Our customers run sensors in places without a mobile network. They need a very small satellite that collects short radio messages from the ground, stores them and passes them on. We want a two-unit (2P) PocketQube with unfolding solar panels, and a bench stand that holds it while panels and antennas are tried out. It flies in low orbit, about 95 minutes a turn with up to 35 in shadow, and has no steady pointing, so it must live on whatever sun it meets.

It shares its deployer with other satellites. It must be dead until it has left, and also on the bench until somebody arms it. If one release element fails, nothing may stay shut because of it.

| Item | Target or limit |
|---|---|
| Body (PocketQube standard) | 50 x 50 x 114 mm |
| Back plate that runs in the deployer (standard) | 58 x 128 x 1.6 mm, outer 2 mm of its long edges clear |
| Stowed | at most 10 mm off any long face of the body; only deployment switches may pass the plate's ends |
| Satellite mass | at most 500 g |
| Supply | 3.7 V battery, 1 W mean load |
| Solar power, square to the sun | at least 6.5 W |
| Radio | UHF link near 435 MHz, sensors at 868 MHz, satellite navigation |
| Launch | 14.1 g rms random vibration |
| Release | no sooner than 30 minutes after ejection, from -20 to +50 °C |
| Stand's footprint | within 200 x 200 mm |
| Volume | 20 a year |
| Cost | at most €10,000 of parts a satellite, tooling spread over the first year |

## Design

**How many cells, and where they go when folded**

The sun decides the layout. A flat array that tumbles sees on average a quarter of its square-on power, and it is lit for 60 of 95 minutes. A mean load of 1 W therefore needs 1 / (0.25 x 0.63) = 6.3 W before losses, which agrees with the 6.5 W asked for. A triple-junction cell of 38 x 72 mm gives 2.4 V x 0.45 A = 1.08 W, and one fits on a 50 mm wide face. Six cells give 6.48 W, just short. Two-panel wings and a front cell make five, or 5.4 W. I take three panels a side and one cell on the front: seven cells, 7.56 W, all facing the same way.

Three panels must now lie within 10 mm of the body's side. I fold them in a zigzag: the inner panel swings back along the side, the middle one folds cell to cell, the outer one back to back. Rolling them up would bury every cell. The zigzag leaves the outer cell facing outward, so a wing that stays shut still gives some power. From the side face outward I count 2 mm of bumper, three 0.8 mm boards with two gaps of 2 mm, and 1.2 mm of nut and screw end: 9.6 mm. Ordinary 1.6 mm boards would need at least 11.8 mm, so the panels are 0.8 mm FR4. Two facing cells, each 0.5 mm high with its adhesive, keep 1 mm between them.

Each panel is a circuit board that carries its own wiring. The left wing is the right one turned half round, so three board designs serve six panels. That choice is for the cost limit.

**Hinges that need no motor**

Each fold has two pinned hinges, twelve in all. The leaves are milled 7075-T6, and square heels on their knuckles stop the panel flat. Riveted pins could squeeze the knuckles. Mine are 1.2 mm stainless, floating between two E-clips in 1.3 mm holes, with a PTFE dry film because ordinary grease evaporates in vacuum.

A torsion spring sits on each pin. At the folds it has 19 coils of 0.3 mm wire at 2.5 mm mean diameter: 190,000 x 0.3⁴ / (64 x 2.5 x 19) = 0.51 N mm per radian. Wound 170° at the open stop, a pair still holds 3 N mm, and folded it gives 6. The root springs, 0.4 mm wire with 14 coils, give 6 and 13 N mm a pair. On the bench, a 41 g wing hanging on its knuckles costs about 0.4 N x 0.2 x 1 mm = 0.1 N mm of friction, and its overhang, which presses the root pins sideways, about as much again. The two wires across each fold resist more when cold, and that needs a test. All hinge pins stand upright on the stand, so gravity neither opens nor closes a wing.

**Holding it shut, then letting go**

At three sigma, 14.1 g rms is 42 g. On a 41 g wing that is 17 N, without resonance, whose share must be worked out before the braid's pull is fixed. A braid round each folded wing, pulled to 14 N, presses at both ends with 28 N less friction. Bumpers stand one behind another under the braid, so its pull does not bend a cell. The toothed ends of the outer panel keep the braid from wandering.

The braid ends in a polyethylene link that lies over two 12 ohm resistors. Either one melts it: 3.7² / 12 = 1.14 W each, and I estimate 200 °C after a minute from -20 °C, against a melting point near 150 °C. At the bus's lowest, 3.4 V, I get 0.96 W and about 165 °C, so the cold test must include that. Each resistor has a transistor and a control wire of its own. If a pair shared one transistor, its failure would keep that wing or those dipoles shut, and a shut left wing holds the monopole down too. One line for both wings would save two resistors, but one snag would then keep both shut. On a full, warm battery the computer pulses the resistors down. It also keeps the 30-minute timer.

**Three sorts of antenna**

A quarter wave at 435 MHz is 172 mm. The monopole, a 0.06 mm steel tape spring, stands 167 mm above the body. It folds over the top at the 10 mm radius of its own cross-curve and lies under the left wing.

Two dipoles for 868 MHz lie across the plate's overhanging ends. Their arms are 0.1 mm phosphor bronze, and each curls into a ring whose free end is tied back to its own outer screw. At the tightest radius, about 10.8 mm, the stress is 110,000 x 0.05 / 10.8 = 510 MPa, which spring-hard foil stands. They measure 193 mm tip to tip where a half wave is 173 mm. The longer arm makes a slacker ring; the price is a matching network that must be trimmed on the first unit. The navigation patch sits on an aluminium carrier above the front cell.

**The body**

The frame starts as 2 inch square 6061 tube with a 4.76 mm wall. A solid block would turn nearly nine tenths of itself into chips. Milled to 48.4 x 49.2 mm outside, the tube leaves walls of 3.56 and 3.96 mm, enough for M1.6 threads run into their edges. Windows take it down to about 70 g. Milled end plates, 6 mm thick, locate in a register at each end, and circuit boards close the faces: 0.8 mm ones all round, but for the 1.6 mm plate at the back.

Inside, four 40 mm boards stand on M2 rods in a bore of 41.28 mm, joined by stacking connectors. The 7.4 Wh battery gives up 1 W x 35 min = 0.6 Wh in shadow, or 0.8 Wh with its heater on. Its tray stands between PEEK spacers: if it loses about 20 mW/K, as I estimate, a 0.4 W heater lifts it by 20 K.

Two deployment switches are sunk in the plate's lower end. Their plungers stand out 1.6 mm of a 2 mm stroke, so the plate's edge takes the push and not the switch. A pull-out pin works a third switch. Each of the three has its own transistor stage, in series.

**Cables and order of work**

On the power board each lead has its own number of ways, so none fits another's socket; only the two wings share one, and they share a pin-out. Leads to the sides, front and plate have a hairpin, so that each board can be held about 30 mm off the frame while it is plugged in.

The stack is built on the bottom plate, and the frame slides down over it. Then come the top plate, the bottom skin and the safety pin, followed by the other skins, the sliding plate, the front and the wings. A wing comes off again by unclipping two root pins and parting its wires.

**The stand**

Twenty a year does not pay for a mould, so the stand and its top cap are printed in PETG. The base is a 186 mm disc cut to 172 mm across flats. It reaches only 14.5 mm ahead of the satellite's axis. The price is that a push of about 1 N at the top would tip the print alone forward. A 10 mm plate of porcelain stoneware with the disc's outline and holes is therefore glued under it for good, as ballast. Its 0.6 kg lies 86 mm behind the front edge and adds 6 N x 86 mm = 500 N mm, so that it takes about 3.7 N to tip the stand. For release trials it should still be bolted down through its holes. Steel would detune the lower dipole, which lies just above.

**Check against the brief**

- Body and plate sizes: met, 50 x 50 x 114 and 58 x 128 x 1.6 mm. Clear edges: to be tested, since I estimate that the curled dipoles reach 30.2 mm from the middle, and 32 at 42 g, past the plate's edge at 29, though ahead of it. If they touch the rail, the arms must be shortened, and their foil thinned to stand the tighter ring.
- Stowed room: met, with 9.6 mm at the sides, 6.8 at the front and 5.5 at the back. The sides have only 0.4 mm to spare, against which the tolerances must still be added up.
- Plate's ends: the folded monopole should reach 63.3 mm from the middle, against 64. To be tested.
- Mass: estimated at 410 g. To be tested on the scales.
- Solar power: met at the cells' rated temperature, 7.56 W against 6.5. About 55 K above that, at 0.25% a kelvin, the spare is gone, so how hot they run must be worked out.
- 3.7 V supply: met. 1 W mean load: 1.19 W reaches the trackers on average, so they and the battery path must pass 84%, or 96% with the 0.4 W heater on through each shadow. Its running time must be worked out, and the tray insulated better if that is too long. To be tested.
- Radio: to be tested, the 868 MHz match above all.
- Vibration: to be tested. I expect facing cells to use 0.6 of their 1 mm.
- Dead until ejected or armed: two stages hold it off in the deployer, but only the safety switch's on the stand, which leaves the plungers free. To be tested.
- Release timing and temperature: to be tested at both ends of the range.
- One failed release element: met for a resistor and for a transistor, as every line has two resistors, and each of the eight has a transistor and a control wire of its own. Not shown for the fuse and the computer, which all lines share: each needs a second way round.
- Stand's footprint: met, 172 x 172 mm.
- 20 a year: met, with no dedicated moulds or dies.
- Cost: not costed. Shared panel boards, stock tube and printed stand parts serve it, but all parts and tooling must be priced against the €10,000 before the first order.

design.py (build123d, millimetres) builds the pieces and their assembly, and ends with product, the parts list, where each made piece names the folder of its shop programs. Its other words: bodies: what moves as one, the first standing still; joins: how the copies of a body hold; joints: a tree, each at 0 in the pose drawn; holds_by: the pair that keeps a setting, or hand, or load; lifted: off the floor for this move; stops: copies that meet at the end of a range; followers: pushed along until they touch; springs: their two ends; cables: drawn only; order: each copy with the way it comes from, and how far; show: about six seconds of the product at work; comes_out: pulls right out; flexes: a piece that bends as the hinge; limbs: a latch, tab or flap that bends as part of its piece; yearly: how many are made in a year; spec: the ratings, loads, sizes and flows of such a product; drives: what moves each axis. Part 1 of 3:

FILE: design.py
"""2P PocketQube with two spring-opened wings of three panels, on its bench stand."""
import math

from build123d import *


# ---- body (PocketQube 2P standard); heights count from the body's middle
BODY, BODY_L, MID_Z = 50, 114, 100
SKIN, SKIN_GAP = 0.8, 0.1
FRAME_W, FRAME_D = BODY - 2 * SKIN, BODY - SKIN
TUBE, TUBE_WALL = 50.8, 4.76  # 2 x 3/16 inch square tube
INSIDE = TUBE - 2 * TUBE_WALL
END_T, SPIGOT, SPIGOT_H, SPIGOT_R = 6, 41.8, 1, 3.5
REGISTER, REGISTER_H, REGISTER_R = SPIGOT + 0.1, SPIGOT_H + 0.3, 3.3  # milled in each end of the tube, whose bore is no fit
FRAME_L = BODY_L - 2 * (SKIN + END_T)
WINDOW_W, WINDOW_R = 35, 4
WINDOWS = [(-44, -3), (3, 44)]
FRONT_WINDOWS = [(-44, -3), (3, 25), (31.4, 44)]  # the extra bar carries the patch
WALL_X, WALL_Y = 22.4, 22.6  # middles of the frame's walls
END_SCREW_Y, END_SEAT, END_NOTCH = 11, 2.8, 3.6
SIDE_SCREW_Z = 36
CORNER_X, CORNER_Z = 20.8, (FRAME_L + END_T) / 2
LID_SCREW = (8.4, -16.5)
TOP_OPENINGS = [(0, 2.5, 27, 31), (0, 0, 36, 25)]  # x, y, width, depth
BOTTOM_OPENINGS = [(0, 13.5, 22, 10), (-13.5, -3, 9, 19), (15, -3, 7.6, 19)]
OPENING_R = 3.5
PLATE_W, PLATE_L, PLATE_T = 58, 128, 1.6  # PocketQube 2P sliding plate
FRONT_Y, BACK_Y = -FRAME_D / 2 - SKIN, FRAME_D / 2

# ---- threads: tap drill, tapped depth, drilled depth; clearance holes
TAPPED = {1.6: (1.25, 4.4, 5.2), 2: (1.6, 5.6, 6.4)}
CLEAR = {1.6: 1.8, 2: 2.2, 3: 3.4}
WASHER_T, THIN_NUT_T = 0.3, 1

# ---- wings; each panel counts x from its inboard hinge
WING_Y, PANEL_T, PANEL_EDGE, PANEL_R = -29.8, 0.8, 1.7, 0.6
ROOT_X, INNER_PITCH, MIDDLE_PITCH, OUTER_W = 27.8, 48.2, 49, 53  # folded, the free edge ends 2.2 ahead of the sliding plate, clear of the deployer's rail
HINGE_Z, OUTER_HINGE_Z = 44.2, 37.2
INNER_NOTCHES = [(0, 4.3, 23.5, 39.3), (42.9, 50, 32, 48.4)]  # x from, x to, y from, y to; mirrored in y
MIDDLE_NOTCHES = [(0, 7, 40, 60), (43, 50, 38, 60), (45, 50, 33, 60)]
OUTER_NOTCHES = [(0, 6.5, 17.8, 35.8), (0, 4, 17.8, 41.4), (43, 60, 33, 40.8)]
TEETH, TOOTH_PITCH, TOOTH_DEPTH, TOOTH_LAND, GULLET_R = 24, 2.1, 1.1, 0.3, 0.5
CELL_W, CELL_L, CELL_T, CELL_CROP = 38, 72, 0.4, 13
CELL_AT = {"inner": (23.8, 0, 0), "middle": (23.4, -4.6, 180), "outer": (27.4, 4.3, 0), "front": (-0.8, -12.4, 180)}  # x, y, turn
BOND_T, BOND_RIM = 0.1, 0.5  # the silicone film under each cell, and its pale rim
CELL_TOP = BOND_T + CELL_T
LEAD_AT = {"inner": (-20.4, 0), "middle": (-21.5, 0), "outer": (-21.8, 0), "front": (-21.8, -17)}  # solder dots, from their cell's middle
LEAD_D, FOIL = 2.4, 0.03
LEAD_W, LEAD_L, LEAD_SLOT = 2, 10, (7, 9.5)  # the ribbon runs on under the cell, in a slot of the film, to its weld
MEANDER_X, MEANDER_W, MEANDER_LEG, SLIT = 3.2, 5.6, 0.8, 0.4  # four free legs in the ribbon take up what the board grows more than the cell
TAB_PITCH, TAB_L, TAB_LAP, TAB_OUT, TAB_FINGERS = 19, 7.6, 1.8, 2.2, 4
TAB_LOOP, TAB_RISE, TAB_WELD = 1.4, 0.1, 0.4  # each finger is free from its weld on the cell, over a loop, to its foot on the board
DIODE_LEG, DIODE_TAB, DIODE_TAB_AT = 12, (3, 1.4), 2.6  # the arched tab joins the diode's top to the cell's front contact
BUMPER_D, BUMPER_H = 5, 2
BUMPER_AT = {"inner": (23.5, 51), "middle": (25.6, -48)}
# Bumpers stand one behind another under the tie at both ends of the folded wing, so that its pull bends no cell; they are also its spring.
# With the snubbers beside the cells, the rest lift the stack's first mode over 200 Hz: at 14.1 g rms the facing cells use 0.6 of the 1 between them.
SIDE_BUMPERS = [(y, k * z) for y, z in ((12, 36), (-9.5, 49.5), (-2.5, 25)) for k in (1, -1)] + [(12, 0), (-21, 0)]  # on the side skins
BACK_BUMPERS = [(x, k * z) for x, z in ((5, 20), (25, 54)) for k in (1, -1)] + [(41.4, 0)]  # behind the middle panels
SNUBBER, SNUBBER_AT = (2, 5), [(3, 12), (3, -12), (45.4, 7.2), (45.4, -11.8)]  # black, in the inner panels' margins
WIRE_PAIR, WIRE_IN, WIRE_D = 2.4, 12, 0.5  # solder pads on the panels' backs
TAPE_W, TAPE_L, TAPE_T, TAPE_FROM_PAD = 3, 7, 0.1, 3.4
WIRE_Z = {"inner": (19, 14), "middle": (26, 13), "outer": (21, 24)}  # pads inboard and outboard of each fold, from the middle

# ---- hinges: x across the leaf, y along the pin, z up from the pin's axis
PIN_D, PIN_HOLE, PIN_L, PIN_CHAMFER = 1.2, 1.3, 14.6, 0.15  # the pin floats between two clips, so nothing squeezes the knuckles
CLIP_D, CLIP_BORE, CLIP_T, CLIP_GAP, CLIP_Y = 2.25, 0.8, 0.2, 0.6, 6.15  # DIN 6799 size 0.8
CLIP_GROOVE = 0.5  # the narrowest blade; the standard has 0.24
KNUCKLE_R, HEEL = 1.5, 1.6
HEEL_RELIEF = 0.8  # on the body's leaves: the folded outer hinge swings past it
KNUCKLES = [(-4.4, -3.2), (4.5, 6.1)]  # the spring lies between the two leaves' inner ones
LEAF_T, LEAF_W, LEAF_TIP, LEAF_R = 1, 6, 12.2, 1
LEAF_DEPTH = LEAF_T + PANEL_T
LIP_W, LIP_END = 3.8, 3.7
LEAF_SCREW_X, LEAF_SCREW_Y = 3.5, (6.1, 10.2)
SEAT_W, SEAT_HALF, SEAT_Z, SEAT_R = 3.2, -KNUCKLES[0][1], -1.4, 0.8  # pocket for the spring's leg
FOOT_H, FOOT_FROM, FOOT_W, FOOT_Y, FOOT_R = FRONT_Y - WING_Y, ROOT_X - FRAME_W / 2, 8.6, (-6.1, 4.4), 2
FOOT_SCREW_X, FOOT_SCREW_Y = ROOT_X - WALL_X, (-3, 1.2)
SPRING_LEG = 2.8
FOLD_SPRING, FOLD_PRELOAD = (0.3, 19, 0.31), 170  # wire, coils, pitch; degrees: a pair gives 3 N mm open and 6 folded
ROOT_SPRING, ROOT_PRELOAD = (0.4, 14, 0.41), 80

# ---- antennas
STRIP_T, STRIP_R = 0.1, 1.5  # spring-hard foil, which comes back from a radius of 10
STRIP_BREAK = 0.04  # its upper edge is chamfered, and its lower one brushed round
DIPOLE_W, DIPOLE_FROM, DIPOLE_TIP, DIPOLE_Z, DIPOLE_SCREW_X = 4, 3, 96.5, 60, (8.7, 13.6)
MONOPOLE_W, MONOPOLE_Y, MONOPOLE_FROM, MONOPOLE_TIP, MONOPOLE_SCREW_Z = 7, -2.5, 32, 224, (35.5, 41)
MONOPOLE_T, MONOPOLE_CURVE = 0.06, 10  # bought tape spring: its heat-set cross-curve keeps it straight, and is also the radius at which it folds
MONOPOLE_BEND = PLATE_L / 2 - 1  # it folds under the plate's end
FEED_D, FEED_H, WAFER_D, WAFER_H = 3.5, 0.6, 3, 0.5  # its washers, and its screws' flat heads, which stay 0.7 clear of the folded wing
TIE_HOLE, DIPOLE_TIE_X = 1.2, DIPOLE_TIP - 10  # a hole near each tip takes the tie's eyelet
TIP_EYELET, VENT = (2.2, 0.15, 0.3), 0.8  # its flange, that one's thickness and its spigot's length; its bore and that of the outer screws
BEAD_X, BEAD_D, BEAD_H = 4.7, 3.2, 0.9  # the solder at each arm's root
CARRIER, CARRIER_T, CARRIER_R, CARRIER_SCREW, PATCH_Z = 23.5, 1.52, 1.5, 9.5, 37.7
PATCH, PATCH_T, PATCH_CROP, PATCH_CAP = 18, 4, 4, 3.2
TAIL_X, TAIL_FOOT_X, TAIL_W, TAIL_T = -14.5, -17, 4.5, 0.4

# ---- the stack inside
CARD, CARD_T, CARD_R, CARD_NOTCH = 40, 1.6, 2, (10, 2.8)  # passes a tube whose walls are a tenth over size
ROD_XY, ROD_L, ROD_IN = 17, 106, 5
SPACER_D, SPACER_L, LONG_SPACER_L = 4, 11, 24  # PEEK above and below the tray: the pack loses about 20 mW/K, so its heater lifts it by 20 K
SHELF_T, TRAY_R, TRAY_TAB_W, TRAY_TAB_H, TRAY_RELIEF = 1.52, 1.6, 16, 10, 2
BATTERY_W, BATTERY_L, BATTERY_T, BATTERY_PLAY = 29.5, 35, 10, 0.3
PAD_W, PAD_L, PAD_T = 12, 30, 6  # squeezed to 4: the parts under the power board stay 2.4 off the pack
PAD_NOTCH = (-PAD_W, 1.5, -8.5, 0.5)  # round two of them
FILM, FILM_T, THERMOSTAT = 24, 0.3, (4, 8, 2)
BUS_X, BUS_W, BUS_L = -17.5, 3.2, 13
TORQUER_L, TORQUER_D, TORQUER_CHEEK, TORQUER_AT = 26, 6, 7, [(0, -13, 0), (0, 4, 90)]
COIL, COIL_WIDTH, COIL_T = 27, 3, 3
FLOOR_Z = -FRAME_L / 2 + SPIGOT_H
TRAY_Z = FLOOR_Z + SPACER_L
POWER_Z, BATTERY_TOP = TRAY_Z + SHELF_T + LONG_SPACER_L, TRAY_Z + SHELF_T + 2 * BATTERY_T
RADIO_Z, PAYLOAD_Z, COMPUTER_Z, SHELF_Z = (POWER_Z + k * (CARD_T + SPACER_L) for k in (1, 2, 3, 4))

# sockets: x, y and turn on their boards
HARNESS_Z, SOCKET_PITCH = -22, 1  # JST SH
SOCKETS = {
    "power": {"battery": (0, -14.1, 0), "right": (16.8, 0, 90), "left": (-11.6, 10.4, 0), "front": (-9, -14.6, 0), "back": (8.9, 14.5, 0), "safety": (-10, 16.4, 0), "service": (-1.6, 14.1, 0)},
    "radio": {"monopole": (7.6, -15.4, 0), "dipole": (-7.6, 15.4, 180)},
    "payload": {"dipole": (-7.6, 15.4, 180), "patch": (9.5, -15.6, 0)},
    "computer": {"coil x": (-9, -14.6, 0), "coil y": (9, 15, 0), "coil z": (16.8, 0, 90), "top": (-9.6, 14.6, 0)},
    "right skin": {"harness": (0, HARNESS_Z, 0), "coax": (MONOPOLE_Y, 27, 90)},
    "left skin": {"harness": (-10.4, HARNESS_Z, 0)},
    "front skin": {"harness": (-9, HARNESS_Z, 0), "coax": (-9, PATCH_Z, 180)},
    "sliding plate": {"harness": (8.9, HARNESS_Z, 0), "upper": (0, 38, -90), "lower": (0, -38, 90)},
    "top skin": {"harness": (0, 11, 0)},
    "bottom skin": {"harness": (0, 13.5, 0)},
}
SKIN_PAD_Y, LID_PADS = -16, (17.8, 8.8)  # along y; x and pitch

# ---- hold-down, by polyethylene lines that either of two resistors melts
# Wing: a link of low-creep polyethylene is hitched to the upper post, with its tail under the tie screw, and lies over both resistors. Below them it is
# knotted to a Vectran braid, which neither creeps nor frays on an edge. That runs behind the lower post, round the post on the bottom skin, up the folded
# wing's outside in the teeth at TIE_Y and over its top. It is pulled to 14 N by a weight, and made fast on the top skin's post with a round turn and two
# hitches, set in epoxy. No screw is undone for it, and every post is open, so the parted line falls free. The boards' edges under it are stoned round and
# sealed. TIE_Y lies over the bumpers, 23 behind the root hinge: after friction the wing stays on them up to 53 g. Bumpers and line are stretched 3 in all.
# Monopole: it folds toward its hollow side over the top, to 63.3 high, and down under the left wing, against whose back two bumpers pinch it.
# Dipoles: each arm curls forward into a whole ring (least radius 10.8, 510 MPa), and its eyelet is drawn down on its own outer screw. One line runs from
# eyelet to eyelet: through that screw, over a resistor on the plate's back, through the tie spring's eye, and out again the same way, at 3.3 N.
# The rings reach x = 30.2, and 32 at 42 g. The dipoles are released first.
TIE_Y, TIE_Z, TIE_EDGE_Y = -6.4, 45, 0  # the line round the wing, its tail's screw, and where it rounds the side skin's lower edge
POST_Y, POST_Z, POST_D, POST_H = 19.4, (31, -33), 2.5, 1.5  # behind the folded wing
LID_POST_D, LID_POST_H = 3, 1  # under the heads of the end skins' screws
HEATER_Y, HEATER_Z, HEATER_SKEW, HEATER_OHMS = 19.8, (14, -2), 20, 12  # aslant, so that the line crosses their crests
PLATE_HEATER = (5.9, 42.5)  # x and z, on the sliding plate's back
TRANSISTOR, TRANSISTOR_LEG = (2.9, 1.3, 1), (0.4, 0.7, 0.15)  # SOT-23, one for each resistor
SIDE_TRANSISTORS, PLATE_TRANSISTORS = [(13, 24), (13, 30)], [(12, 31), (12, 37)]  # on the boards' insides, in the frame's windows and clear of the cables
HEATER_D, HEATER_L, HEATER_H, HEATER_LEAD, HEATER_PITCH = 2.2, 6.4, 1.8, 0.5, 12.7  # style RW81; its leads hold it clear of the board
HEATER_BEND, HEATER_SOLDER = 0.75, 0.8  # each lead is formed into a hump, whose length keeps the heat in; its solder's height
TIE_SPRING_Z, TIE_SPRING_D, TIE_SPRING_WIRE, TIE_SPRING_L = 9, 3.5, 0.5, 18.5  # between the eyes' middles; free it is 13.5, and so it pulls 6 N

# ---- switches, safety pin and tag
KILL_X, KILL_SIZE, KILL_PLAY = 20, (5.7, 4.1, 1.5), 0.1  # sunk in notches in the plate's lower end, in line with the next satellite's plate
KILL_LUG, KILL_LUG_X = (1, 1.8, 0.2), 1.6
KILL_PLUNGER, KILL_TRAVEL, KILL_SPARE = (2.4, 3.6, 1), 2, 0.4  # it opens within the first 1, and has stroke to spare when the plate's end takes the push
SWITCH_SIZE, SWITCH_HOLES, SWITCH_HOLE_Y, SWITCH_PITCH, SWITCH_X = (18.5, 7, 5.3), 13, 4.3, 5.08, 2  # Omron D2HW, its plunger off centre
PLUNGER = 1.4  # stands out when pressed: the switch trips between 1.9 and 2.3 and bottoms at 0.8
PLUNGER_D, PLUNGER_L, PLUNGER_TRAVEL = 1.7, 4.5, 1.3
SAFETY_Y, SAFETY_D, SAFETY_BORE, SAFETY_L, SAFETY_TAPER, SAFETY_TIP = -7, 3.6, 3.7, 14.4, 3, 0.6
SAFETY_HEAD_D, SAFETY_HEAD_L, SAFETY_EYE, SAFETY_EYE_Z = 7, 6.5, 2.5, -3.5
GROOVE_Z, GROOVE_W, GROOVE_D, CORD = 4.5, 1.3, 2, 1  # O-ring 2 x 1
RING_R, RING_WIRE, RING_TURN, RING_CHORD = 10.2, 1.6, 20, 15
TAG_W, TAG_L, TAG_T, TAG_HEM, TAG_EYE, TAG_TURN, EYELET_D = 30, 90, 1.5, 2, 6, -10, 4.5

# ---- stand
DISC_D, DISC_FLATS, DISC_T, DISC_Y, DISC_PCD, DISC_HOLE = 186, 172, 4, 71.5, 166, 9
BALLAST_T = 10  # stoneware under the disc, from whose underside the stand's heights and MID_Z count
CHEEK_X, CHEEK_Y, CHEEK_BLEND = (24, 33), (14, 100), 5
SLOT_PLAY, SLOT_DEPTH, REST_H, REST_X, REST_Y = 0.2, 1.4, 60, 31, 39
MAST_W, MAST_Y, MAST_H = 32, (34, 39), 160.5
LEDGE_X, LEDGE_Y, LEDGE_NOSE, LEDGE_BACK = (12, 17), (-13, -7), 2, 34  # two ledges carry the body ahead of its centre of mass while the cap is off
TIE_WAY = (2, 1)  # a groove across each ledge passes the tie
RIB_T, RIB_H, RIB_TOP_Y, RIB_FOOT_Y = 6, 163.5, 56, 120
RIDGES, RIDGE_PITCH, RIDGE_GAP, RIDGE_H = 6, 2.4, 1, 0.6  # the thumb grip on the rib's top
CAP_W, CAP_Y, CAP_TOP, CAP_LEG, CAP_BAR, CAP_WEB_Y = 58, (22.8, 31.5), 171.6, 5, 3, 30
TONGUE_W, TONGUE_FROM, CAP_SCREW_X, CAP_SCREW_Z, INSERT_L = 36, 151, 9.5, 155, 4  # the tongue ends above the plate's heaters
PLATE_FOOT, PLATE_TOP = MID_Z - PLATE_L / 2, MID_Z + PLATE_L / 2

BOTH = (1, -1)
ON_Z = (Align.CENTER, Align.CENTER, Align.MIN)
UNDER_Z = (Align.CENTER, Align.CENTER, Align.MAX)


def four(x, y):
    return [(i * x, j * y) for i in BOTH for j in BOTH]


def block(x, y, z):
    """A box between two values on each axis."""
    return Solid.make_box(x[1] - x[0], y[1] - y[0], z[1] - z[0], Plane((x[0], y[0], z[0])))


def patch_of(x0, x1, y0, y1):
    """A rectangle between two values on each axis."""
    return Pos((x0 + x1) / 2, (y0 + y1) / 2) * Face.make_rect(abs(x1 - x0), abs(y1 - y0))


def blind_thread(d, at, into):
    """What a blind tapped hole takes away."""
    drill, tapped, drilled = TAPPED[d]
    plane = Plane(at, z_dir=into)
    return [Solid.make_cylinder(d / 2, tapped, plane), Solid.make_cylinder(drill / 2, drilled, plane)]


# ================================================================ structure
LEAF_SCREWS_ON_BODY = [p for y in FOOT_SCREW_Y for p in four(WALL_X, HINGE_Z - y)]
CARRIER_SCREWS = [(x, PATCH_Z + z) for x, z in four(CARRIER_SCREW, CARRIER_SCREW)]
SWITCH_Y = SAFETY_Y + SAFETY_D / 2 + PLUNGER
SWITCH_SCREWS = [(SWITCH_X + k * SWITCH_HOLES / 2, SWITCH_Y + SWITCH_HOLE_Y) for k in BOTH]
SIDE_HOLES = four(WALL_Y, SIDE_SCREW_Z) + [(WALL_Y, TIE_Z)] + [(POST_Y, z) for z in POST_Z]
LID_SCREWS = [(k * LID_SCREW[0], LID_SCREW[1]) for k in BOTH]


def make_frame():
    with BuildPart() as frame:
        with BuildSketch():
            Rectangle(FRAME_W, FRAME_D)
            Rectangle(INSIDE, INSIDE, mode=Mode.SUBTRACT)
        extrude(amount=FRAME_L / 2, both=True)
        for plane, way, windows in ((Plane.XZ, 1, FRONT_WINDOWS), (Plane.XZ, -1, WINDOWS), (Plane.YZ, 1, WINDOWS), (Plane.YZ, -1, WINDOWS)):
            with BuildSketch(plane):
                for low, high in windows:
                    with Locations((0, (low + high) / 2)):
                        RectangleRounded(WINDOW_W, high - low, WINDOW_R)
            extrude(amount=way * BODY, mode=Mode.SUBTRACT)
        for k in BOTH:
            with BuildSketch(Plane.XY.offset(k * FRAME_L / 2)):
                RectangleRounded(REGISTER, REGISTER, REGISTER_R)
            extrude(amount=-k * REGISTER_H, mode=Mode.SUBTRACT)
        holes = [s for x, z in LEAF_SCREWS_ON_BODY for s in blind_thread(1.6, (x, -FRAME_D / 2, z), (0, 1, 0))]
        holes += [Solid.make_cylinder(1.6 / 2, FRAME_D / 2, Plane((x, 0, z), z_dir=(0, -1, 0))) for x, z in CARRIER_SCREWS]
        for k in BOTH:
            holes += [s for y, z in SIDE_HOLES for s in blind_thread(1.6, (k * FRAME_W / 2, y, z), (-k, 0, 0))]
            holes += [s for x, y in four(WALL_X, END_SCREW_Y) for s in blind_thread(1.6, (x, y, k * FRAME_L / 2), (0, 0, -k))]
        add(holes, mode=Mode.SUBTRACT)
    return frame.part


def end_plate(openings, through):
    """It seats on the frame at z = 0, with its spigot up."""
    with BuildPart() as plate:
        Box(FRAME_W, FRAME_D, END_T, align=UNDER_Z)
        with BuildSketch():
            RectangleRounded(SPIGOT, SPIGOT, SPIGOT_R)
        extrude(amount=SPIGOT_H)
        chamfer(plate.edges().group_by(Axis.Z)[-1], 0.3)
        with BuildSketch():
            for x, y, w, d in openings:
                with Locations((x, y)):
                    RectangleRounded(w, d, OPENING_R)
        extrude(amount=END_T, both=True, mode=Mode.SUBTRACT)
        with BuildSketch(Plane.XY.offset(-END_SEAT)):
            with Locations(*four(WALL_X + END_NOTCH / 2, END_SCREW_Y)):
                SlotCenterToCenter(END_NOTCH, END_NOTCH)
        extrude(amount=-END_T, mode=Mode.SUBTRACT)
        for d, points in [(CLEAR[1.6], four(WALL_X, END_SCREW_Y)), (2, LID_SCREWS), *through]:
            with Locations(*points):
                Hole(d / 2)
        add([s for x, y in four(CORNER_X, FRAME_D / 2) for s in blind_thread(2, (x, y, -END_T / 2), (0, -y, 0))], mode=Mode.SUBTRACT)
    return plate.part


def make_top_plate():
    return end_plate(TOP_OPENINGS, [(2.4, four(ROD_XY, ROD_XY))])


def make_bottom_plate():
    with BuildPart() as plate:
        add(end_plate(BOTTOM_OPENINGS, [(2, four(ROD_XY, ROD_XY)), (3, SWITCH_SCREWS), (SAFETY_BORE, [(0, SAFETY_Y)])]))
        with Locations((0, SAFETY_Y, -END_T)):
            Cone(SAFETY_BORE / 2 + 0.4, SAFETY_BORE / 2, 0.4, align=ON_Z, mode=Mode.SUBTRACT)
    return plate.part


# ================================================================ circuit boards (underside at z = 0)
def board(outline, thickness, *holes):
    with BuildPart() as bare:
        with BuildSketch():
            add(outline)
            for d, points in holes:
                with Locations(*points):
                    Circle(d / 2, mode=Mode.SUBTRACT)
        extrude(amount=thickness)
    return bare.part


def panel_outline(width, notches):
    with BuildSketch() as outline:
        add(patch_of(PANEL_EDGE, width, -BODY_L / 2, BODY_L / 2))
        add([patch_of(x0, x1, k * y0, k * y1) for x0, x1, y0, y1 in notches for k in BOTH], mode=Mode.SUBTRACT)
        face = outline.faces()[0]
        inside = [v for v in outline.vertices() if sum(face.is_inside((v.X + i, v.Y + j)) for i, j in four(0.1, 0.1)) == 3]
        fillet(inside, PANEL_R)
    return outline.sketch


def leaf_holes(x, hinge_z, toward):
    """The screws of both leaves on one edge; toward: 1 if their tabs point to the panel's ends."""
    return [(x, k * (hinge_z + toward * y)) for k in BOTH for y in LEAF_SCREW_Y]


PANEL_HOLES = {
    "inner": leaf_holes(LEAF_SCREW_X, HINGE_Z, 1) + leaf_holes(INNER_PITCH - LEAF_SCREW_X, HINGE_Z, 1),
    "middle": leaf_holes(LEAF_SCREW_X, HINGE_Z, -1) + leaf_holes(MIDDLE_PITCH - LEAF_SCREW_X, OUTER_HINGE_Z, -1),
    "outer": leaf_holes(LEAF_SCREW_X, OUTER_HINGE_Z, 1),
}


def make_inner_panel():
    return board(panel_outline(INNER_PITCH - PANEL_EDGE, INNER_NOTCHES), PANEL_T, (CLEAR[1.6], PANEL_HOLES["inner"]))


def make_middle_panel():
    return board(panel_outline(MIDDLE_PITCH - PANEL_EDGE, MIDDLE_NOTCHES), PANEL_T, (CLEAR[1.6], PANEL_HOLES["middle"]))


def make_outer_panel():
    half, flank = (TOOTH_PITCH - TOOTH_LAND) / 2, math.radians(30)
    with BuildSketch() as gullet:
        with BuildLine():
            x, y = GULLET_R * math.cos(flank), GULLET_R * (1 - math.sin(flank)) - TOOTH_DEPTH
            Polyline((x, y), (half, 0), (half, 1), (-half, 1), (-half, 0), (-x, y))
            ThreePointArc((-x, y), (0, -TOOTH_DEPTH), (x, y))
        make_face()
    with BuildSketch() as outline:
        add(panel_outline(OUTER_W, OUTER_NOTCHES))
        for k in BOTH:
            with Locations(Pos((PANEL_EDGE + OUTER_W) / 2, k * BODY_L / 2) * Rot(0, 0, 90 - 90 * k)):
                with GridLocations(TOOTH_PITCH, 0, TEETH, 1):
                    add(gullet.sketch, mode=Mode.SUBTRACT)
    return board(outline.sketch, PANEL_T, (CLEAR[1.6], PANEL_HOLES["outer"]))


def make_front_skin():
    return board(Face.make_rect(FRAME_W - 2 * SKIN_GAP, BODY_L), SKIN, (CLEAR[2], four(CORNER_X, CORNER_Z)), (CLEAR[1.6], LEAF_SCREWS_ON_BODY + CARRIER_SCREWS))


def side_skin(back, *holes):
    """Seen from outside; back: the way along x to the sliding plate."""
    return board(patch_of(back * FRONT_Y, back * (BACK_Y - SKIN_GAP), -BODY_L / 2, BODY_L / 2), SKIN, (CLEAR[1.6], [(back * y, z) for y, z in SIDE_HOLES]), *holes)


def make_left_skin():
    return side_skin(-1)


def make_right_skin():
    return side_skin(1, (CLEAR[1.6], [(MONOPOLE_Y, z) for z in MONOPOLE_SCREW_Z]))


def make_top_skin():
    return board(Face.make_rect(FRAME_W - 2 * SKIN_GAP, FRAME_D - 2 * SKIN_GAP), SKIN, (CLEAR[2], LID_SCREWS))


def make_bottom_skin():
    return board(Face.make_rect(FRAME_W - 2 * SKIN_GAP, FRAME_D - 2 * SKIN_GAP), SKIN, (CLEAR[2], LID_SCREWS), (SAFETY_D + 0.8, [(0, SAFETY_Y)]))


DIPOLE_SCREWS = [p for x in DIPOLE_SCREW_X for p in four(x, DIPOLE_Z)]
SPRING_SCREWS = [(0, k * TIE_SPRING_Z) for k in BOTH]
KILL_Z = KILL_SIZE[1] + KILL_PLAY + KILL_SPARE - PLATE_L / 2  # the notches' floors


def make_sliding_plate():
    with BuildSketch() as outline:
        Rectangle(PLATE_W, PLATE_L)
        with Locations(*[(k * KILL_X, -PLATE_L / 2) for k in BOTH]):
            RectangleRounded(KILL_SIZE[0] + 2 * KILL_PLAY, 2 * KILL_Z + PLATE_L, PANEL_R, mode=Mode.SUBTRACT)
    return board(outline.sketch, PLATE_T, (CLEAR[2], four(CORNER_X, CORNER_Z) + DIPOLE_SCREWS), (CLEAR[1.6], SPRING_SCREWS))


def card_outline():
    """The stack's outline, with a cable way at the front and at the back."""
    with BuildSketch() as outline:
        RectangleRounded(CARD, CARD, CARD_R)
        with Locations((0, CARD / 2), (0, -CARD / 2)):
            RectangleRounded(CARD_NOTCH[0], 2 * CARD_NOTCH[1], 1, mode=Mode.SUBTRACT)
    return outline.sketch


def stack_board():
    return board(card_outline(), CARD_T, (CLEAR[2], four(ROD_XY, ROD_XY)))


def make_power_board():
    return stack_board()


def make_radio_board():
    return stack_board()


def make_payload_board():
    return stack_board()


def make_computer_board():
    return stack_board()


# ================================================================ hinges
def leaf_with_knuckles(plate, hand):
    """Adds the knuckles, whose square heels are the open stop, the pin's hole and the spring's seat."""
    with BuildPart() as leaf:
        add(plate)
        for y0, y1 in KNUCKLES:
            add(block((-HEEL, HEEL), (y0, y1), (-LEAF_DEPTH, 0)))
            add(Solid.make_cylinder(KNUCKLE_R, y1 - y0, Plane((0, y0, 0), z_dir=(0, 1, 0))))
        with BuildSketch(Plane.XY.offset(SEAT_Z)):
            with Locations((SEAT_W / 2, 0)):
                RectangleRounded(SEAT_W, 2 * SEAT_HALF, SEAT_R)
        extrude(amount=2 * FOOT_H, mode=Mode.SUBTRACT)
        Cylinder(PIN_HOLE / 2, 2 * PIN_L, rotation=(90, 0, 0), mode=Mode.SUBTRACT)
        if hand < 0:
            mirror(about=Plane.XZ, mode=Mode.REPLACE)
    return leaf.part


def wing_leaf(hand):
    with BuildPart() as plate:
        with BuildSketch() as face:
            add(patch_of(HEEL, LEAF_W, KNUCKLES[0][0], LEAF_TIP))
            fillet(face.vertices().group_by(Axis.X)[-1], LEAF_R)
            with Locations(*[(LEAF_SCREW_X, y) for y in LEAF_SCREW_Y]):
                Circle(CLEAR[1.6] / 2, mode=Mode.SUBTRACT)
        extrude(amount=-LEAF_T)
        add(block((HEEL, LIP_W), (KNUCKLES[0][0], LIP_END), (-LEAF_DEPTH, -LEAF_T)))
    return leaf_with_knuckles(plate.part, hand)


def body_leaf(hand):
    with BuildPart() as foot:
        with BuildSketch(Plane.XY.offset(-LEAF_T)) as face:
            add(patch_of(FOOT_FROM, FOOT_W, *FOOT_Y))
            fillet(face.vertices().group_by(Axis.X)[-1], FOOT_R)
            with Locations(*[(FOOT_SCREW_X, y) for y in FOOT_SCREW_Y]):
                Circle(CLEAR[1.6] / 2, mode=Mode.SUBTRACT)
        extrude(amount=LEAF_T + FOOT_H)
        add(block((HEEL, FOOT_FROM), (FOOT_Y[0], KNUCKLES[1][1]), (-LEAF_DEPTH, KNUCKLE_R)))
        add([block((0, HEEL), knuckle, (0, KNUCKLE_R)) for knuckle in KNUCKLES])
    with BuildPart() as leaf:
        add(leaf_with_knuckles(foot.part, hand))
        chamfer(leaf.edges().filter_by(Axis.Y).group_by(Axis.Z)[0].group_by(Axis.X)[0], HEEL_RELIEF)
    return leaf.part


def make_wing_leaf_right():
    return wing_leaf(1)


def make_wing_leaf_left():
    return wing_leaf(-1)


def make_body_leaf_right():
    return body_leaf(1)


def make_body_leaf_left():
    return body_leaf(-1)


def spring_sizes(wire, coils, pitch):
    """The coil's radius, which lays both legs on their seats, and half its length."""
    return -SEAT_Z - wire / 2, coils * pitch / 2


def torsion_spring(wire, coils, pitch):
    radius, half = spring_sizes(wire, coils, pitch)
    with BuildPart() as spring:
        with BuildSketch(Plane.XZ):
            Circle(radius + wire / 2 + 0.01)
            Circle(radius - wire / 2 - 0.01, mode=Mode.SUBTRACT)
        extrude(amount=half + wire / 2 + 0.01, both=True)
        add([Solid.make_cylinder(wire / 2, SPRING_LEG, Plane((0, -k * half, -radius), z_dir=(k, 0, 0))) for k in BOTH])
    return spring.part


def make_fold_spring():
    return torsion_spring(*FOLD_SPRING)


def make_root_spring():
    return torsion_spring(*ROOT_SPRING)


def make_hinge_pin():
    with BuildPart() as pin:
        Cylinder(PIN_D / 2, PIN_L)
        chamfer(pin.edges().filter_by(GeomType.CIRCLE), PIN_CHAMFER)
        with BuildSketch(Plane.XZ):
            add([patch_of(CLIP_BORE / 2, PIN_D, k * CLIP_Y, k * (CLIP_Y + CLIP_GROOVE)) for k in BOTH])
        revolve(mode=Mode.SUBTRACT)
    return pin.part


def make_pin_clip():
    """It is open toward -y."""
    with BuildPart() as clip:
        with BuildSketch():
            Circle(CLIP_D / 2)
            Circle(CLIP_BORE / 2, mode=Mode.SUBTRACT)
            Polygon((-CLIP_GAP / 2, 0), (-CLIP_GAP / 2, -CLIP_GAP / 2), (-CLIP_D / 2, -CLIP_D), (CLIP_D / 2, -CLIP_D), (CLIP_GAP / 2, -CLIP_GAP / 2), (CLIP_GAP / 2, 0),
                    align=None, mode=Mode.SUBTRACT)
        extrude(amount=CLIP_T)
    return clip.part


# ================================================================ solar cells (z = 0 is the board's face)
def cell_outline(rim=0):
    with BuildSketch() as face:
        Rectangle(CELL_W + 2 * rim, CELL_L + 2 * rim)
        chamfer(face.vertices().group_by(Axis.X)[-1], CELL_CROP + rim * (2 - math.sqrt(2)))
    return face.sketch


def make_solar_cell():
    """Its metallised back is plus, and the bar along its cropped side minus."""
    with BuildPart() as cell:
        with BuildSketch(Plane.XY.offset(BOND_T)):
            add(cell_outline())
        extrude(amount=CELL_T)
    return cell.part


def make_cell_adhesive():
    with BuildPart() as film:
        with BuildSketch():
            add(cell_outline(BOND_RIM))
            with Locations(*[(-CELL_W / 2, y) for y in sorted({y for _, y in LEAD_AT.values()})]):
                RectangleRounded(2 * LEAD_SLOT[1], LEAD_SLOT[0], PANEL_R, mode=Mode.SUBTRACT)
        extrude(amount=BOND_T)
    return film.part


def make_cell_tab():
    """A comb of foil: its fingers are welded to the cell, and its foot is soldered to the board."""
    crest = CELL_TOP + TAB_RISE
    with BuildPart() as tab:
        with BuildSketch(Plane.XZ):
            with BuildLine():
                FilletPolyline((-TAB_LAP, CELL_TOP), (-TAB_WELD, CELL_TOP), (0, crest), (TAB_LOOP - CELL_TOP, crest), (TAB_LOOP, 0), (TAB_OUT, 0), radius=0.2)
                offset(amount=FOIL, side=Side.LEFT)
            make_face()
        extrude(amount=TAB_L / 2, both=True)
        with Locations((TAB_LOOP, 0, 0)):
            with GridLocations(0, TAB_L / TAB_FINGERS, 1, TAB_FINGERS - 1):
                Box(TAB_LOOP + TAB_WELD + 0.6, SLIT, 4 * crest, align=(Align.MAX, Align.CENTER, Align.CENTER), mode=Mode.SUBTRACT)
    return tab.part


def make_bypass_diode():
    """Its underside, the cathode, lies on a land of the cell's plus."""
    with BuildPart() as diode:
        with BuildSketch():
            Polygon((-DIODE_LEG, 0), (0, 0), (0, DIODE_LEG), align=None)
        extrude(amount=CELL_TOP)
    return diode.part


def make_diode_tab():
    length, width = DIODE_TAB
    with BuildPart() as tab:
        with BuildSketch(Plane.XZ):
            with BuildLine():
                FilletPolyline((-length / 2, 0), (-length / 4, 0), (0, 2 * TAB_RISE), (length / 4, 0), (length / 2, 0), radius=0.4)
                offset(amount=FOIL, side=Side.LEFT)
            make_face()
        extrude(amount=width / 2, both=True)
    return tab.part


def make_cell_lead():
    """A ribbon that is welded to the cell's back at its far end only, and the dot of solder that joins its near end to the board."""
    pitch = MEANDER_LEG + SLIT
    with BuildPart() as lead:
        with BuildSketch():
            add([patch_of(0, LEAD_L, -LEAD_W / 2, LEAD_W / 2), patch_of(MEANDER_X, MEANDER_X + 4 * pitch - SLIT, -MEANDER_W / 2, MEANDER_W / 2)])
            with Locations(*[(MEANDER_X + k * pitch - SLIT / 2, (-1) ** k * MEANDER_LEG) for k in (1, 2, 3)]):
                SlotOverall(MEANDER_W, SLIT, rotation=90, mode=Mode.SUBTRACT)
        extrude(amount=FOIL)
        Cone(LEAD_D / 2, LEAD_D / 2 - 0.4, CELL_T, align=ON_Z)
        with Locations((LEAD_L, 0)):
            Box(LEAD_W, LEAD_W, BOND_T, align=(Align.MAX, Align.CENTER, Align.MIN))
    return lead.part


def make_snubber():
    return board(Face.make_rect(*SNUBBER), BUMPER_H)


def make_bumper():
    with BuildPart() as bumper:
        Cylinder(BUMPER_D / 2, BUMPER_H, align=ON_Z)
        fillet(bumper.edges().sort_by(Axis.Z)[-1], 1.6)
    return bumper.part


def make_release_heater():
    with BuildPart() as resistor:
        with BuildLine(Plane.YZ) as lead:
            straight, shoulder = HEATER_PITCH / 2 - 3 * HEATER_BEND, HEATER_H + HEATER_BEND
            Line((0, HEATER_H), (straight, HEATER_H))
            TangentArc((straight, HEATER_H), (straight + HEATER_BEND, shoulder), tangent=(1, 0))
            TangentArc((straight + HEATER_BEND, shoulder), (HEATER_PITCH / 2, shoulder), tangent=(0, 1))
            Line((HEATER_PITCH / 2, shoulder), (HEATER_PITCH / 2, 0))
        with BuildSketch(Plane.XZ):
            with Locations((0, HEATER_H)):
                Circle(HEATER_LEAD / 2)
        sweep(path=lead.line)
        with Locations((0, HEATER_PITCH / 2)):
            Cone(1.4 * HEATER_LEAD, 0.7 * HEATER_LEAD, HEATER_SOLDER, align=ON_Z)
        mirror(about=Plane.XZ)
        with Locations((0, 0, HEATER_H)):
            Cylinder(HEATER_D / 2, HEATER_L, rotation=(90, 0, 0))
        fillet(resistor.edges().filter_by(GeomType.CIRCLE).group_by(SortBy.RADIUS)[-1], 0.4)
    return resistor.part


def make_release_transistor():
    with BuildPart() as transistor:
        Box(*TRANSISTOR, align=ON_Z)
        with Locations((-0.95, -0.85), (0.95, -0.85), (0, 0.85)):
            Box(*TRANSISTOR_LEG, align=ON_Z)
    return transistor.part


def make_tie_spring():
    """It lies along y, as laced, with one eye round the origin."""
    r, wire = TIE_SPRING_D / 2, TIE_SPRING_WIRE
    start = r + 0.2
    with BuildPart() as spring:
        with BuildSketch(Plane.XZ.offset(-start)):
            Circle(r)
            Circle(r - wire, mode=Mode.SUBTRACT)
        extrude(amount=2 * start - TIE_SPRING_L)
        with BuildSketch():
            with Locations((0, 0), Pos(0, TIE_SPRING_L) * Rot(0, 0, 180)):
                Circle(r)
                with Locations((0, start)):
                    Rectangle(2 * r - wire, 2 * wire)
                Circle(r - wire, mode=Mode.SUBTRACT)
        extrude(amount=wire / 2, both=True)
    return spring.part


def make_cable_tape():
    """It bridges a pair of wires that run along x."""
    half, high = (WIRE_PAIR + WIRE_D) / 2 + 0.1, WIRE_D + 0.1
    with BuildPart() as tape:
        with BuildSketch(Plane.YZ):
            add([patch_of(-TAPE_L / 2, TAPE_L / 2, 0, TAPE_T), patch_of(-half - TAPE_T, half + TAPE_T, 0, high + TAPE_T)])
            add(patch_of(-half, half, 0, high), mode=Mode.SUBTRACT)
        extrude(amount=TAPE_W / 2, both=True)
    return tape.part


# ================================================================ antennas
def strip_outline(start, tip, width, *holes):
    with BuildSketch() as face:
        add(patch_of(start, tip, -width / 2, width / 2))
        fillet(face.vertices().group_by(Axis.X)[-1], STRIP_R)
        for d, places in holes:
            with Locations(*[(x, 0) for x in places]):
                Circle(d / 2, mode=Mode.SUBTRACT)
    return face.sketch


def make_dipole_arm():
    with BuildPart() as arm:
        extrude(strip_outline(DIPOLE_FROM, DIPOLE_TIP, DIPOLE_W, (CLEAR[2], DIPOLE_SCREW_X), (TIE_HOLE, [DIPOLE_TIE_X])), amount=STRIP_T)
        chamfer(arm.faces().sort_by(Axis.Z)[-1].outer_wire().edges(), STRIP_BREAK)
        fillet(arm.faces().sort_by(Axis.Z)[0].outer_wire().edges(), STRIP_BREAK)
    return arm.part


def make_tip_eyelet():
    """Its rounded bore keeps the line off the foil's edge, and its spigot finds the recess in the screw's head."""
    flange, thickness, spigot = TIP_EYELET
    with BuildPart() as eyelet:
        Cylinder(flange / 2, thickness, align=ON_Z)
        Cylinder(TIE_HOLE / 2 - 0.02, STRIP_T + spigot, align=UNDER_Z)
        Hole(VENT / 2)
        fillet(eyelet.edges().filter_by(GeomType.CIRCLE).group_by(SortBy.RADIUS)[0], 0.12)
    return eyelet.part


def make_solder_bead():
    with BuildPart() as bead:
        with BuildSketch(Plane.XZ):
            with BuildLine():
                Polyline((0, BEAD_H), (0, 0), (BEAD_D / 2, 0))
                TangentArc((0, BEAD_H), (BEAD_D / 2, 0), tangent=(1, 0))
            make_face()
        revolve()
    return bead.part


def monopole_tape(start, end):
    """The inside of its crown lies on z = 0, and its edges curl down."""
    with BuildPart() as tape:
        with BuildSketch(Plane.YZ.offset(start)):
            with Locations((0, -MONOPOLE_CURVE)):
                Circle(MONOPOLE_CURVE + MONOPOLE_T)
                Circle(MONOPOLE_CURVE, mode=Mode.SUBTRACT)
        extrude(amount=end - start)
        extrude(strip_outline(MONOPOLE_FROM, MONOPOLE_TIP, MONOPOLE_W, (CLEAR[1.6], MONOPOLE_SCREW_Z)), amount=MONOPOLE_W / 2, both=True, mode=Mode.INTERSECT)
    return tape.part


def make_monopole_root():
    return monopole_tape(MONOPOLE_FROM, MONOPOLE_BEND)


def make_monopole():
    return monopole_tape(MONOPOLE_BEND, MONOPOLE_TIP)


def make_patch_carrier():
    with BuildPart() as carrier:
        with BuildSketch():
            RectangleRounded(CARRIER, CARRIER, CARRIER_R)
            with Locations(*four(CARRIER_SCREW, CARRIER_SCREW)):
                Circle(CLEAR[1.6] / 2, mode=Mode.SUBTRACT)
        extrude(amount=CARRIER_T)
    return carrier.part


def make_patch_antenna():
    with BuildPart() as patch:
        with BuildSketch() as face:
            Rectangle(PATCH, PATCH)
            chamfer(face.vertices(), PATCH_CROP)
        extrude(amount=PATCH_T)
        chamfer(patch.edges().group_by(Axis.Z)[-1], 0.8)
        with BuildSketch(Plane.XZ):
            with BuildLine():
                FilletPolyline((1 - PATCH / 2, 1.5), (TAIL_X, 1.5), (TAIL_X, TAIL_T / 2 - CARRIER_T), (TAIL_FOOT_X, TAIL_T / 2 - CARRIER_T), radius=1)
                offset(amount=TAIL_T / 2)
            make_face()
        extrude(amount=TAIL_W / 2, both=True)
        with Locations((0, 0, PATCH_T)):
            Box(PATCH_CAP, PATCH_CAP, 0.6, align=ON_Z)
    return patch.part


# ================================================================ the stack
TRAY_X = BATTERY_W / 2 + BATTERY_PLAY  # inside of the tray's tabs


def tray_floor():
    with BuildSketch() as floor:
        add(card_outline())
        for k in BOTH:
            add(patch_of(k * (TRAY_X - TRAY_R), k * CARD, -TRAY_TAB_W / 2, TRAY_TAB_W / 2), mode=Mode.SUBTRACT)
        with Locations(*four(TRAY_X - TRAY_R + CARD / 4, (TRAY_TAB_W + TRAY_RELIEF) / 2)):
            SlotCenterToCenter(CARD / 2, TRAY_RELIEF, mode=Mode.SUBTRACT)
        with Locations(*four(ROD_XY, ROD_XY)):
            Circle(2.4 / 2, mode=Mode.SUBTRACT)
    return floor.sketch


def make_battery_tray():
    with BuildPart() as tray:
        with BuildSketch():
            add(tray_floor())
        extrude(amount=SHELF_T)
        with BuildSketch(Plane.XZ):
            with Locations((TRAY_X - TRAY_R, SHELF_T + TRAY_R)):
                Circle(TRAY_R + SHELF_T)
                Circle(TRAY_R, mode=Mode.SUBTRACT)
                Rectangle(CARD, CARD, align=(Align.MIN, Align.MAX), mode=Mode.INTERSECT)
            add(patch_of(TRAY_X, TRAY_X + SHELF_T, SHELF_T + TRAY_R, TRAY_TAB_H))
            mirror(about=Plane.YZ)
        extrude(amount=TRAY_TAB_W / 2, both=True)
    return tray.part


def make_coil_shelf():
    return board(card_outline(), SHELF_T, (2.4, four(ROD_XY, ROD_XY)))


def make_battery():
    with BuildPart() as pack:
        with Locations((0, 0, 0), (0, 0, BATTERY_T)):
            Box(BATTERY_W, BATTERY_L, BATTERY_T, align=ON_Z)
        fillet(pack.edges().filter_by(Axis.Y), 2.5)
    return pack.part


def make_battery_heater():
    with BuildPart() as heater:
        Box(FILM, FILM, FILM_T, align=UNDER_Z)
        with Locations((0, -FILM / 4)):
            Box(*THERMOSTAT, align=UNDER_Z)
    return heater.part


def make_battery_pad():
    return board(Face.make_rect(PAD_W, PAD_L) - patch_of(*PAD_NOTCH), PAD_T)


def tube(outside, bore, length):
    with BuildPart() as sleeve:
        Cylinder(outside / 2, length, align=ON_Z)
        Hole(bore / 2)
    return sleeve.part


def make_spacer():
    return tube(SPACER_D, CLEAR[2], SPACER_L)


def make_long_spacer():
    return tube(SPACER_D, CLEAR[2], LONG_SPACER_L)


def make_stack_connector():
    with BuildPart() as connector:
        Box(BUS_W, BUS_L, 4.4, align=ON_Z)
        with GridLocations(1.27, 1.27, 2, 10):
            Box(0.4, 0.4, SPACER_L, align=ON_Z)
        with Locations((0, 0, SPACER_L)):
            Box(BUS_W, BUS_L, 2.5, align=UNDER_Z)
    return connector.part


def make_torque_rod():
    with BuildPart() as rod:
        with Locations((0, 0, TORQUER_CHEEK / 2)):
            Cylinder(TORQUER_D / 2, TORQUER_L, rotation=(0, 90, 0))
            with GridLocations(TORQUER_L - 2, 0, 2, 1):
                Box(2, TORQUER_CHEEK, TORQUER_CHEEK)
    return rod.part


def make_air_coil():
    with BuildPart() as coil:
        with BuildSketch():
            RectangleRounded(COIL, COIL, 2 * COIL_WIDTH)
            RectangleRounded(COIL - 2 * COIL_WIDTH, COIL - 2 * COIL_WIDTH, COIL_WIDTH, mode=Mode.SUBTRACT)
        extrude(amount=-COIL_T)
    return coil.part


# ================================================================ switches, safety pin, tag
def make_deployment_switch():
    """Its back lies on y = 0, and its lugs on the plate's outer face, z = 0."""
    w, d, h = KILL_SIZE
    with BuildPart() as switch:
        add(block((-w / 2, w / 2), (-d, 0), (-KILL_LUG[2], h)))
        chamfer(switch.edges().filter_by(Axis.Z).group_by(Axis.Y)[-1], PANEL_R)
        with Locations((0, -d, PLATE_T / 2)):
            Box(KILL_PLUNGER[0] + 0.1, 2 * (KILL_PLUNGER[1] - KILL_PLAY), KILL_PLUNGER[2] + 0.1, mode=Mode.SUBTRACT)
        with Locations(*[(k * KILL_LUG_X, KILL_LUG[1] / 2) for k in BOTH]):
            Box(*KILL_LUG, align=UNDER_Z)
    return switch.part


def make_deployment_plunger():
    with BuildPart() as plunger:
        Box(*KILL_PLUNGER, align=(Align.CENTER, Align.MIN, Align.CENTER))
        fillet(plunger.edges().filter_by(Axis.Z).group_by(Axis.Y)[0], 1)
    return plunger.part


def make_safety_switch():
    w, d, h = SWITCH_SIZE
    with BuildPart() as switch:
        add(block((-w / 2, w / 2), (0, d), (0, h)))
        with Locations((-SWITCH_X, 0, h / 2)):
            Cylinder(PLUNGER_D / 2 + 0.05, 2 * (PLUNGER_L - 0.8), rotation=(90, 0, 0), mode=Mode.SUBTRACT)
        add([block((x - 0.2, x + 0.2), (d, d + 3.5), (h / 2 - 1, h / 2 + 1)) for x in (-SWITCH_PITCH, 0, SWITCH_PITCH)])
        with Locations(*[(k * SWITCH_HOLES / 2, SWITCH_HOLE_Y) for k in BOTH]):
            Hole(3.3 / 2)
    return switch.part


def make_switch_plunger():
    with BuildPart() as plunger:
        Cylinder(PLUNGER_D / 2, PLUNGER_L, align=UNDER_Z)
        fillet(plunger.edges().group_by(Axis.Z)[-1], 0.7)
    return plunger.part

SAFETY_PROFILE = [  # radius, height; the groove and the eye are cut after
    (SAFETY_TIP / 2, SAFETY_L), (SAFETY_D / 2, SAFETY_L - SAFETY_TAPER), (SAFETY_D / 2, 0), (SAFETY_HEAD_D / 2 - 0.4, 0),
    (SAFETY_HEAD_D / 2, -0.4), (SAFETY_HEAD_D / 2, -SAFETY_HEAD_L)]


def make_safety_pin():
    with BuildPart() as pin:
        with BuildSketch(Plane.XZ):
            Polygon((0, -SAFETY_HEAD_L), *SAFETY_PROFILE[::-1], (0, SAFETY_L), align=None)
            add(patch_of(GROOVE_D / 2, SAFETY_D, GROOVE_Z - GROOVE_W / 2, GROOVE_Z + GROOVE_W / 2), mode=Mode.SUBTRACT)
        revolve()
        with Locations((0, 0, SAFETY_EYE_Z)):
            Cylinder(SAFETY_EYE / 2, 2 * SAFETY_HEAD_D, rotation=(0, 90, 0), mode=Mode.SUBTRACT)
    return pin.part


def torus(radius, cord):
    with BuildPart() as ring:
        Torus(radius, cord / 2)
    return ring.part


def make_o_ring():
    return torus((GROOVE_D + CORD) / 2, CORD)


def make_key_ring():
    return torus(RING_R, RING_WIRE)


def make_tag():
    with BuildPart() as tag:
        with BuildSketch():
            with Locations((0, TAG_EYE - TAG_L / 2)):
                RectangleRounded(TAG_W, TAG_L, 1.5)
        extrude(amount=TAG_T / 2, both=True)
        with BuildSketch(Plane.XY.offset(TAG_T / 2)):
            with Locations((0, TAG_EYE - TAG_L / 2)):
                Rectangle(TAG_W - 2 * TAG_HEM, TAG_L - 2 * TAG_HEM)
        extrude(amount=-0.5, mode=Mode.SUBTRACT)
        Hole(EYELET_D / 2 + 0.3)
    return tag.part


def make_eyelet():
    with BuildPart() as eyelet:
        with BuildSketch(Plane.XZ):
            add(patch_of(EYELET_D / 2, EYELET_D / 2 + 1.4, -TAG_T / 2 - 0.3, TAG_T / 2 - 0.2))
            add(patch_of(EYELET_D / 2 + 0.3, EYELET_D, -TAG_T / 2, TAG_T / 2 - 0.5), mode=Mode.SUBTRACT)
        revolve()
    return eyelet.part


# ================================================================ stand
TIE_TURN = (LID_SCREW[0] - 0.4 * LID_POST_D, LID_SCREW[1] + 0.4 * LID_POST_D)  # where the tie meets the post on the bottom skin


def plate_slot(z):
    """The room that the sliding plate's end takes."""
    return block((-PLATE_W / 2 - SLOT_PLAY, PLATE_W / 2 + SLOT_PLAY), (BACK_Y - SLOT_PLAY, BACK_Y + PLATE_T + SLOT_PLAY), z)


def make_stand():
    lip = PLATE_FOOT + SLOT_DEPTH
    with BuildPart() as stand:
        with BuildSketch():
            with Locations((0, DISC_Y)):
                Circle(DISC_D / 2)
                Rectangle(DISC_FLATS, DISC_FLATS, mode=Mode.INTERSECT)
        extrude(amount=DISC_T)
        chamfer(stand.edges().group_by(Axis.Z)[-1], 1)
        with Locations((0, DISC_Y)):
            with PolarLocations(DISC_PCD / 2, 8, 22.5):
                Hole(DISC_HOLE / 2)
        for k in BOTH:
            with BuildSketch(Plane.YZ.offset(k * CHEEK_X[0])):
                Polygon((CHEEK_Y[0], DISC_T), (CHEEK_Y[1], DISC_T), (CHEEK_Y[1], DISC_T + 2 * CHEEK_BLEND), (REST_Y, lip), (CHEEK_Y[0], lip), align=None)
            extrude(amount=k * (CHEEK_X[1] - CHEEK_X[0]))
        fillet([e for e in stand.edges().filter_by(GeomType.LINE) if abs(e.center().Z - DISC_T) < 0.01 and abs(e.center().X) <= CHEEK_X[1] + 0.01
                and CHEEK_Y[0] - 0.01 <= e.center().Y <= CHEEK_Y[1] + 0.01], CHEEK_BLEND)
        add(block((-CHEEK_X[0], CHEEK_X[0]), MAST_Y, (DISC_T, lip)))
        for k in BOTH:
            add(block(sorted((k * CHEEK_X[0], k * REST_X)), (BACK_Y + PLATE_T + SLOT_PLAY, REST_Y), (lip, REST_H)))
        with BuildSketch(Plane.XZ.offset(-MAST_Y[0])):
            Polygon((-CHEEK_X[0], lip), (CHEEK_X[0], lip), (CHEEK_X[0], REST_H), (MAST_W / 2, REST_H + MAST_W), (MAST_W / 2, MAST_H),
                    (-MAST_W / 2, MAST_H), (-MAST_W / 2, REST_H + MAST_W), (-CHEEK_X[0], REST_H), align=None)
            with Locations(*[(k * CAP_SCREW_X, CAP_SCREW_Z) for k in BOTH]):
                SlotCenterToCenter(3, CLEAR[3] + 0.2, rotation=90, mode=Mode.SUBTRACT)
        extrude(amount=MAST_Y[0] - MAST_Y[1])
        with BuildSketch(Plane.YZ):
            Polygon((MAST_Y[1], DISC_T), (RIB_FOOT_Y, DISC_T), (RIB_TOP_Y, REST_H), (RIB_TOP_Y, RIB_H), (MAST_Y[1], RIB_H), align=None)
        extrude(amount=RIB_T / 2, both=True)
        fillet(stand.edges().group_by(Axis.Z)[-1].filter_by(Axis.Y), RIB_T / 2 - 0.2)
        with Locations((0, (MAST_Y[1] + RIB_TOP_Y) / 2, RIB_H)):
            with GridLocations(0, RIDGE_PITCH, 1, RIDGES):
                Box(RIB_T, RIDGE_GAP, 2 * RIDGE_H, mode=Mode.SUBTRACT)
        add(plate_slot((PLATE_FOOT, lip)), mode=Mode.SUBTRACT)
        seat = MID_Z - BODY_L / 2
        for k in BOTH:
            with BuildSketch(Plane.YZ.offset(k * LEDGE_X[0])):
                Polygon((MAST_Y[0], DISC_T), (MAST_Y[0], LEDGE_BACK), (LEDGE_Y[1] + seat - LEDGE_BACK, LEDGE_BACK), (LEDGE_Y[1], seat), (LEDGE_Y[0], seat),
                        (LEDGE_Y[0], seat - LEDGE_NOSE), align=None)
            extrude(amount=k * (LEDGE_X[1] - LEDGE_X[0]))
            with BuildSketch(Plane.XY.offset(seat)):
                SlotCenterPoint((k * TIE_TURN[0], TIE_TURN[1]), (k * BODY / 2, TIE_EDGE_Y), TIE_WAY[0])
            extrude(amount=-TIE_WAY[1], mode=Mode.SUBTRACT)
    return stand.part


def make_ballast_plate():
    """It has the disc's outline and holes, and its top lies on z = 0."""
    with BuildPart() as plate:
        with BuildSketch():
            with Locations((0, DISC_Y)):
                Circle(DISC_D / 2)
                Rectangle(DISC_FLATS, DISC_FLATS, mode=Mode.INTERSECT)
        extrude(amount=-BALLAST_T)
        with Locations((0, DISC_Y)):
            with PolarLocations(DISC_PCD / 2, 8, 22.5):
                Hole(DISC_HOLE / 2)
    return plate.part


def make_stand_cap():
    lip, window = PLATE_TOP - SLOT_DEPTH, CAP_W / 2 - CAP_LEG
    with BuildPart() as cap:
        add(block((-CAP_W / 2, CAP_W / 2), CAP_Y, (lip, CAP_TOP)))
        chamfer(cap.edges().group_by(Axis.Z)[-1], 0.5)
        add(block((-window, window), (CAP_Y[0], CAP_WEB_Y), (lip, CAP_TOP - CAP_BAR)), mode=Mode.SUBTRACT)
        add(block((-window, window), CAP_Y, (lip, PLATE_TOP + 0.5)), mode=Mode.SUBTRACT)
        add(plate_slot((lip, PLATE_TOP)), mode=Mode.SUBTRACT)
        with BuildSketch(Plane.YZ):
            Polygon((CAP_WEB_Y, TONGUE_FROM), (MAST_Y[0], TONGUE_FROM), (MAST_Y[0], lip), (CAP_Y[1], lip + 4), (CAP_WEB_Y, lip + 4), align=None)
        extrude(amount=TONGUE_W / 2, both=True)
        add([Solid.make_cylinder(2, MAST_Y[0] - CAP_WEB_Y, Plane((k * CAP_SCREW_X, CAP_WEB_Y, CAP_SCREW_Z), z_dir=(0, 1, 0))) for k in BOTH], mode=Mode.SUBTRACT)
    return cap.part


# ================================================================ standard parts
def pan_screw(d, length):
    """ISO 7045."""
    head, height = 2 * d, {1.6: 1.3, 2: 1.6, 3: 2.4}[d]
    head = 5.6 if d == 3 else head
    with BuildPart() as screw:
        with BuildSketch(Plane.XZ):
            with BuildLine():
                Polyline((0.3 * head, height), (0, height), (0, -length), (0.38 * d, -length), (d / 2, 0.12 * d - length), (d / 2, 0), (head / 2, 0), (head / 2, 0.45 * height))
                RadiusArc((head / 2, 0.45 * height), (0.3 * head, height), -d)
            make_face()
        revolve()
        with BuildSketch(Plane.XY.offset(height)):
            Rectangle(d, d / 4)
            Rectangle(d / 4, d)
        extrude(amount=-0.6 * height, mode=Mode.SUBTRACT)
    return screw.part


def make_vented_screw():
    with BuildPart() as screw:
        add(pan_screw(2, 4))
        Hole(VENT / 2)
    return screw.part


def make_wafer_screw():
    with BuildPart() as screw:
        Cylinder(WAFER_D / 2, WAFER_H, align=ON_Z)
        fillet(screw.edges().group_by(Axis.Z)[-1], 0.2)
        Cylinder(1.6 / 2, 3, align=UNDER_Z)
        with BuildSketch(Plane.XY.offset(WAFER_H)):
            Rectangle(1.4, 0.4)
            Rectangle(0.4, 1.4)
        extrude(amount=-0.8 * WAFER_H, mode=Mode.SUBTRACT)
    return screw.part


def nut(d, across, height):
    with BuildPart() as hexagon:
        with BuildSketch():
            RegularPolygon(across / 2, 6, major_radius=False)
            Circle(d / 2, mode=Mode.SUBTRACT)
        extrude(amount=height)
    return hexagon.part


def make_stack_rod():
    with BuildPart() as rod:
        Cylinder(1, ROD_L, align=UNDER_Z)
    return rod.part


def make_insert():
    with BuildPart() as insert:
        Cylinder(2, INSERT_L, align=UNDER_Z)
        Hole(1.5)
    return insert.part


# ================================================================ places
STAND = Pos(0, 0, BALLAST_T)
MIDDLE = STAND * Pos(0, 0, MID_Z)
UPRIGHT, OVER, ABOUT = Rot(90, 0, 0), Rot(180, 0, 0), Rot(0, 0, 180)
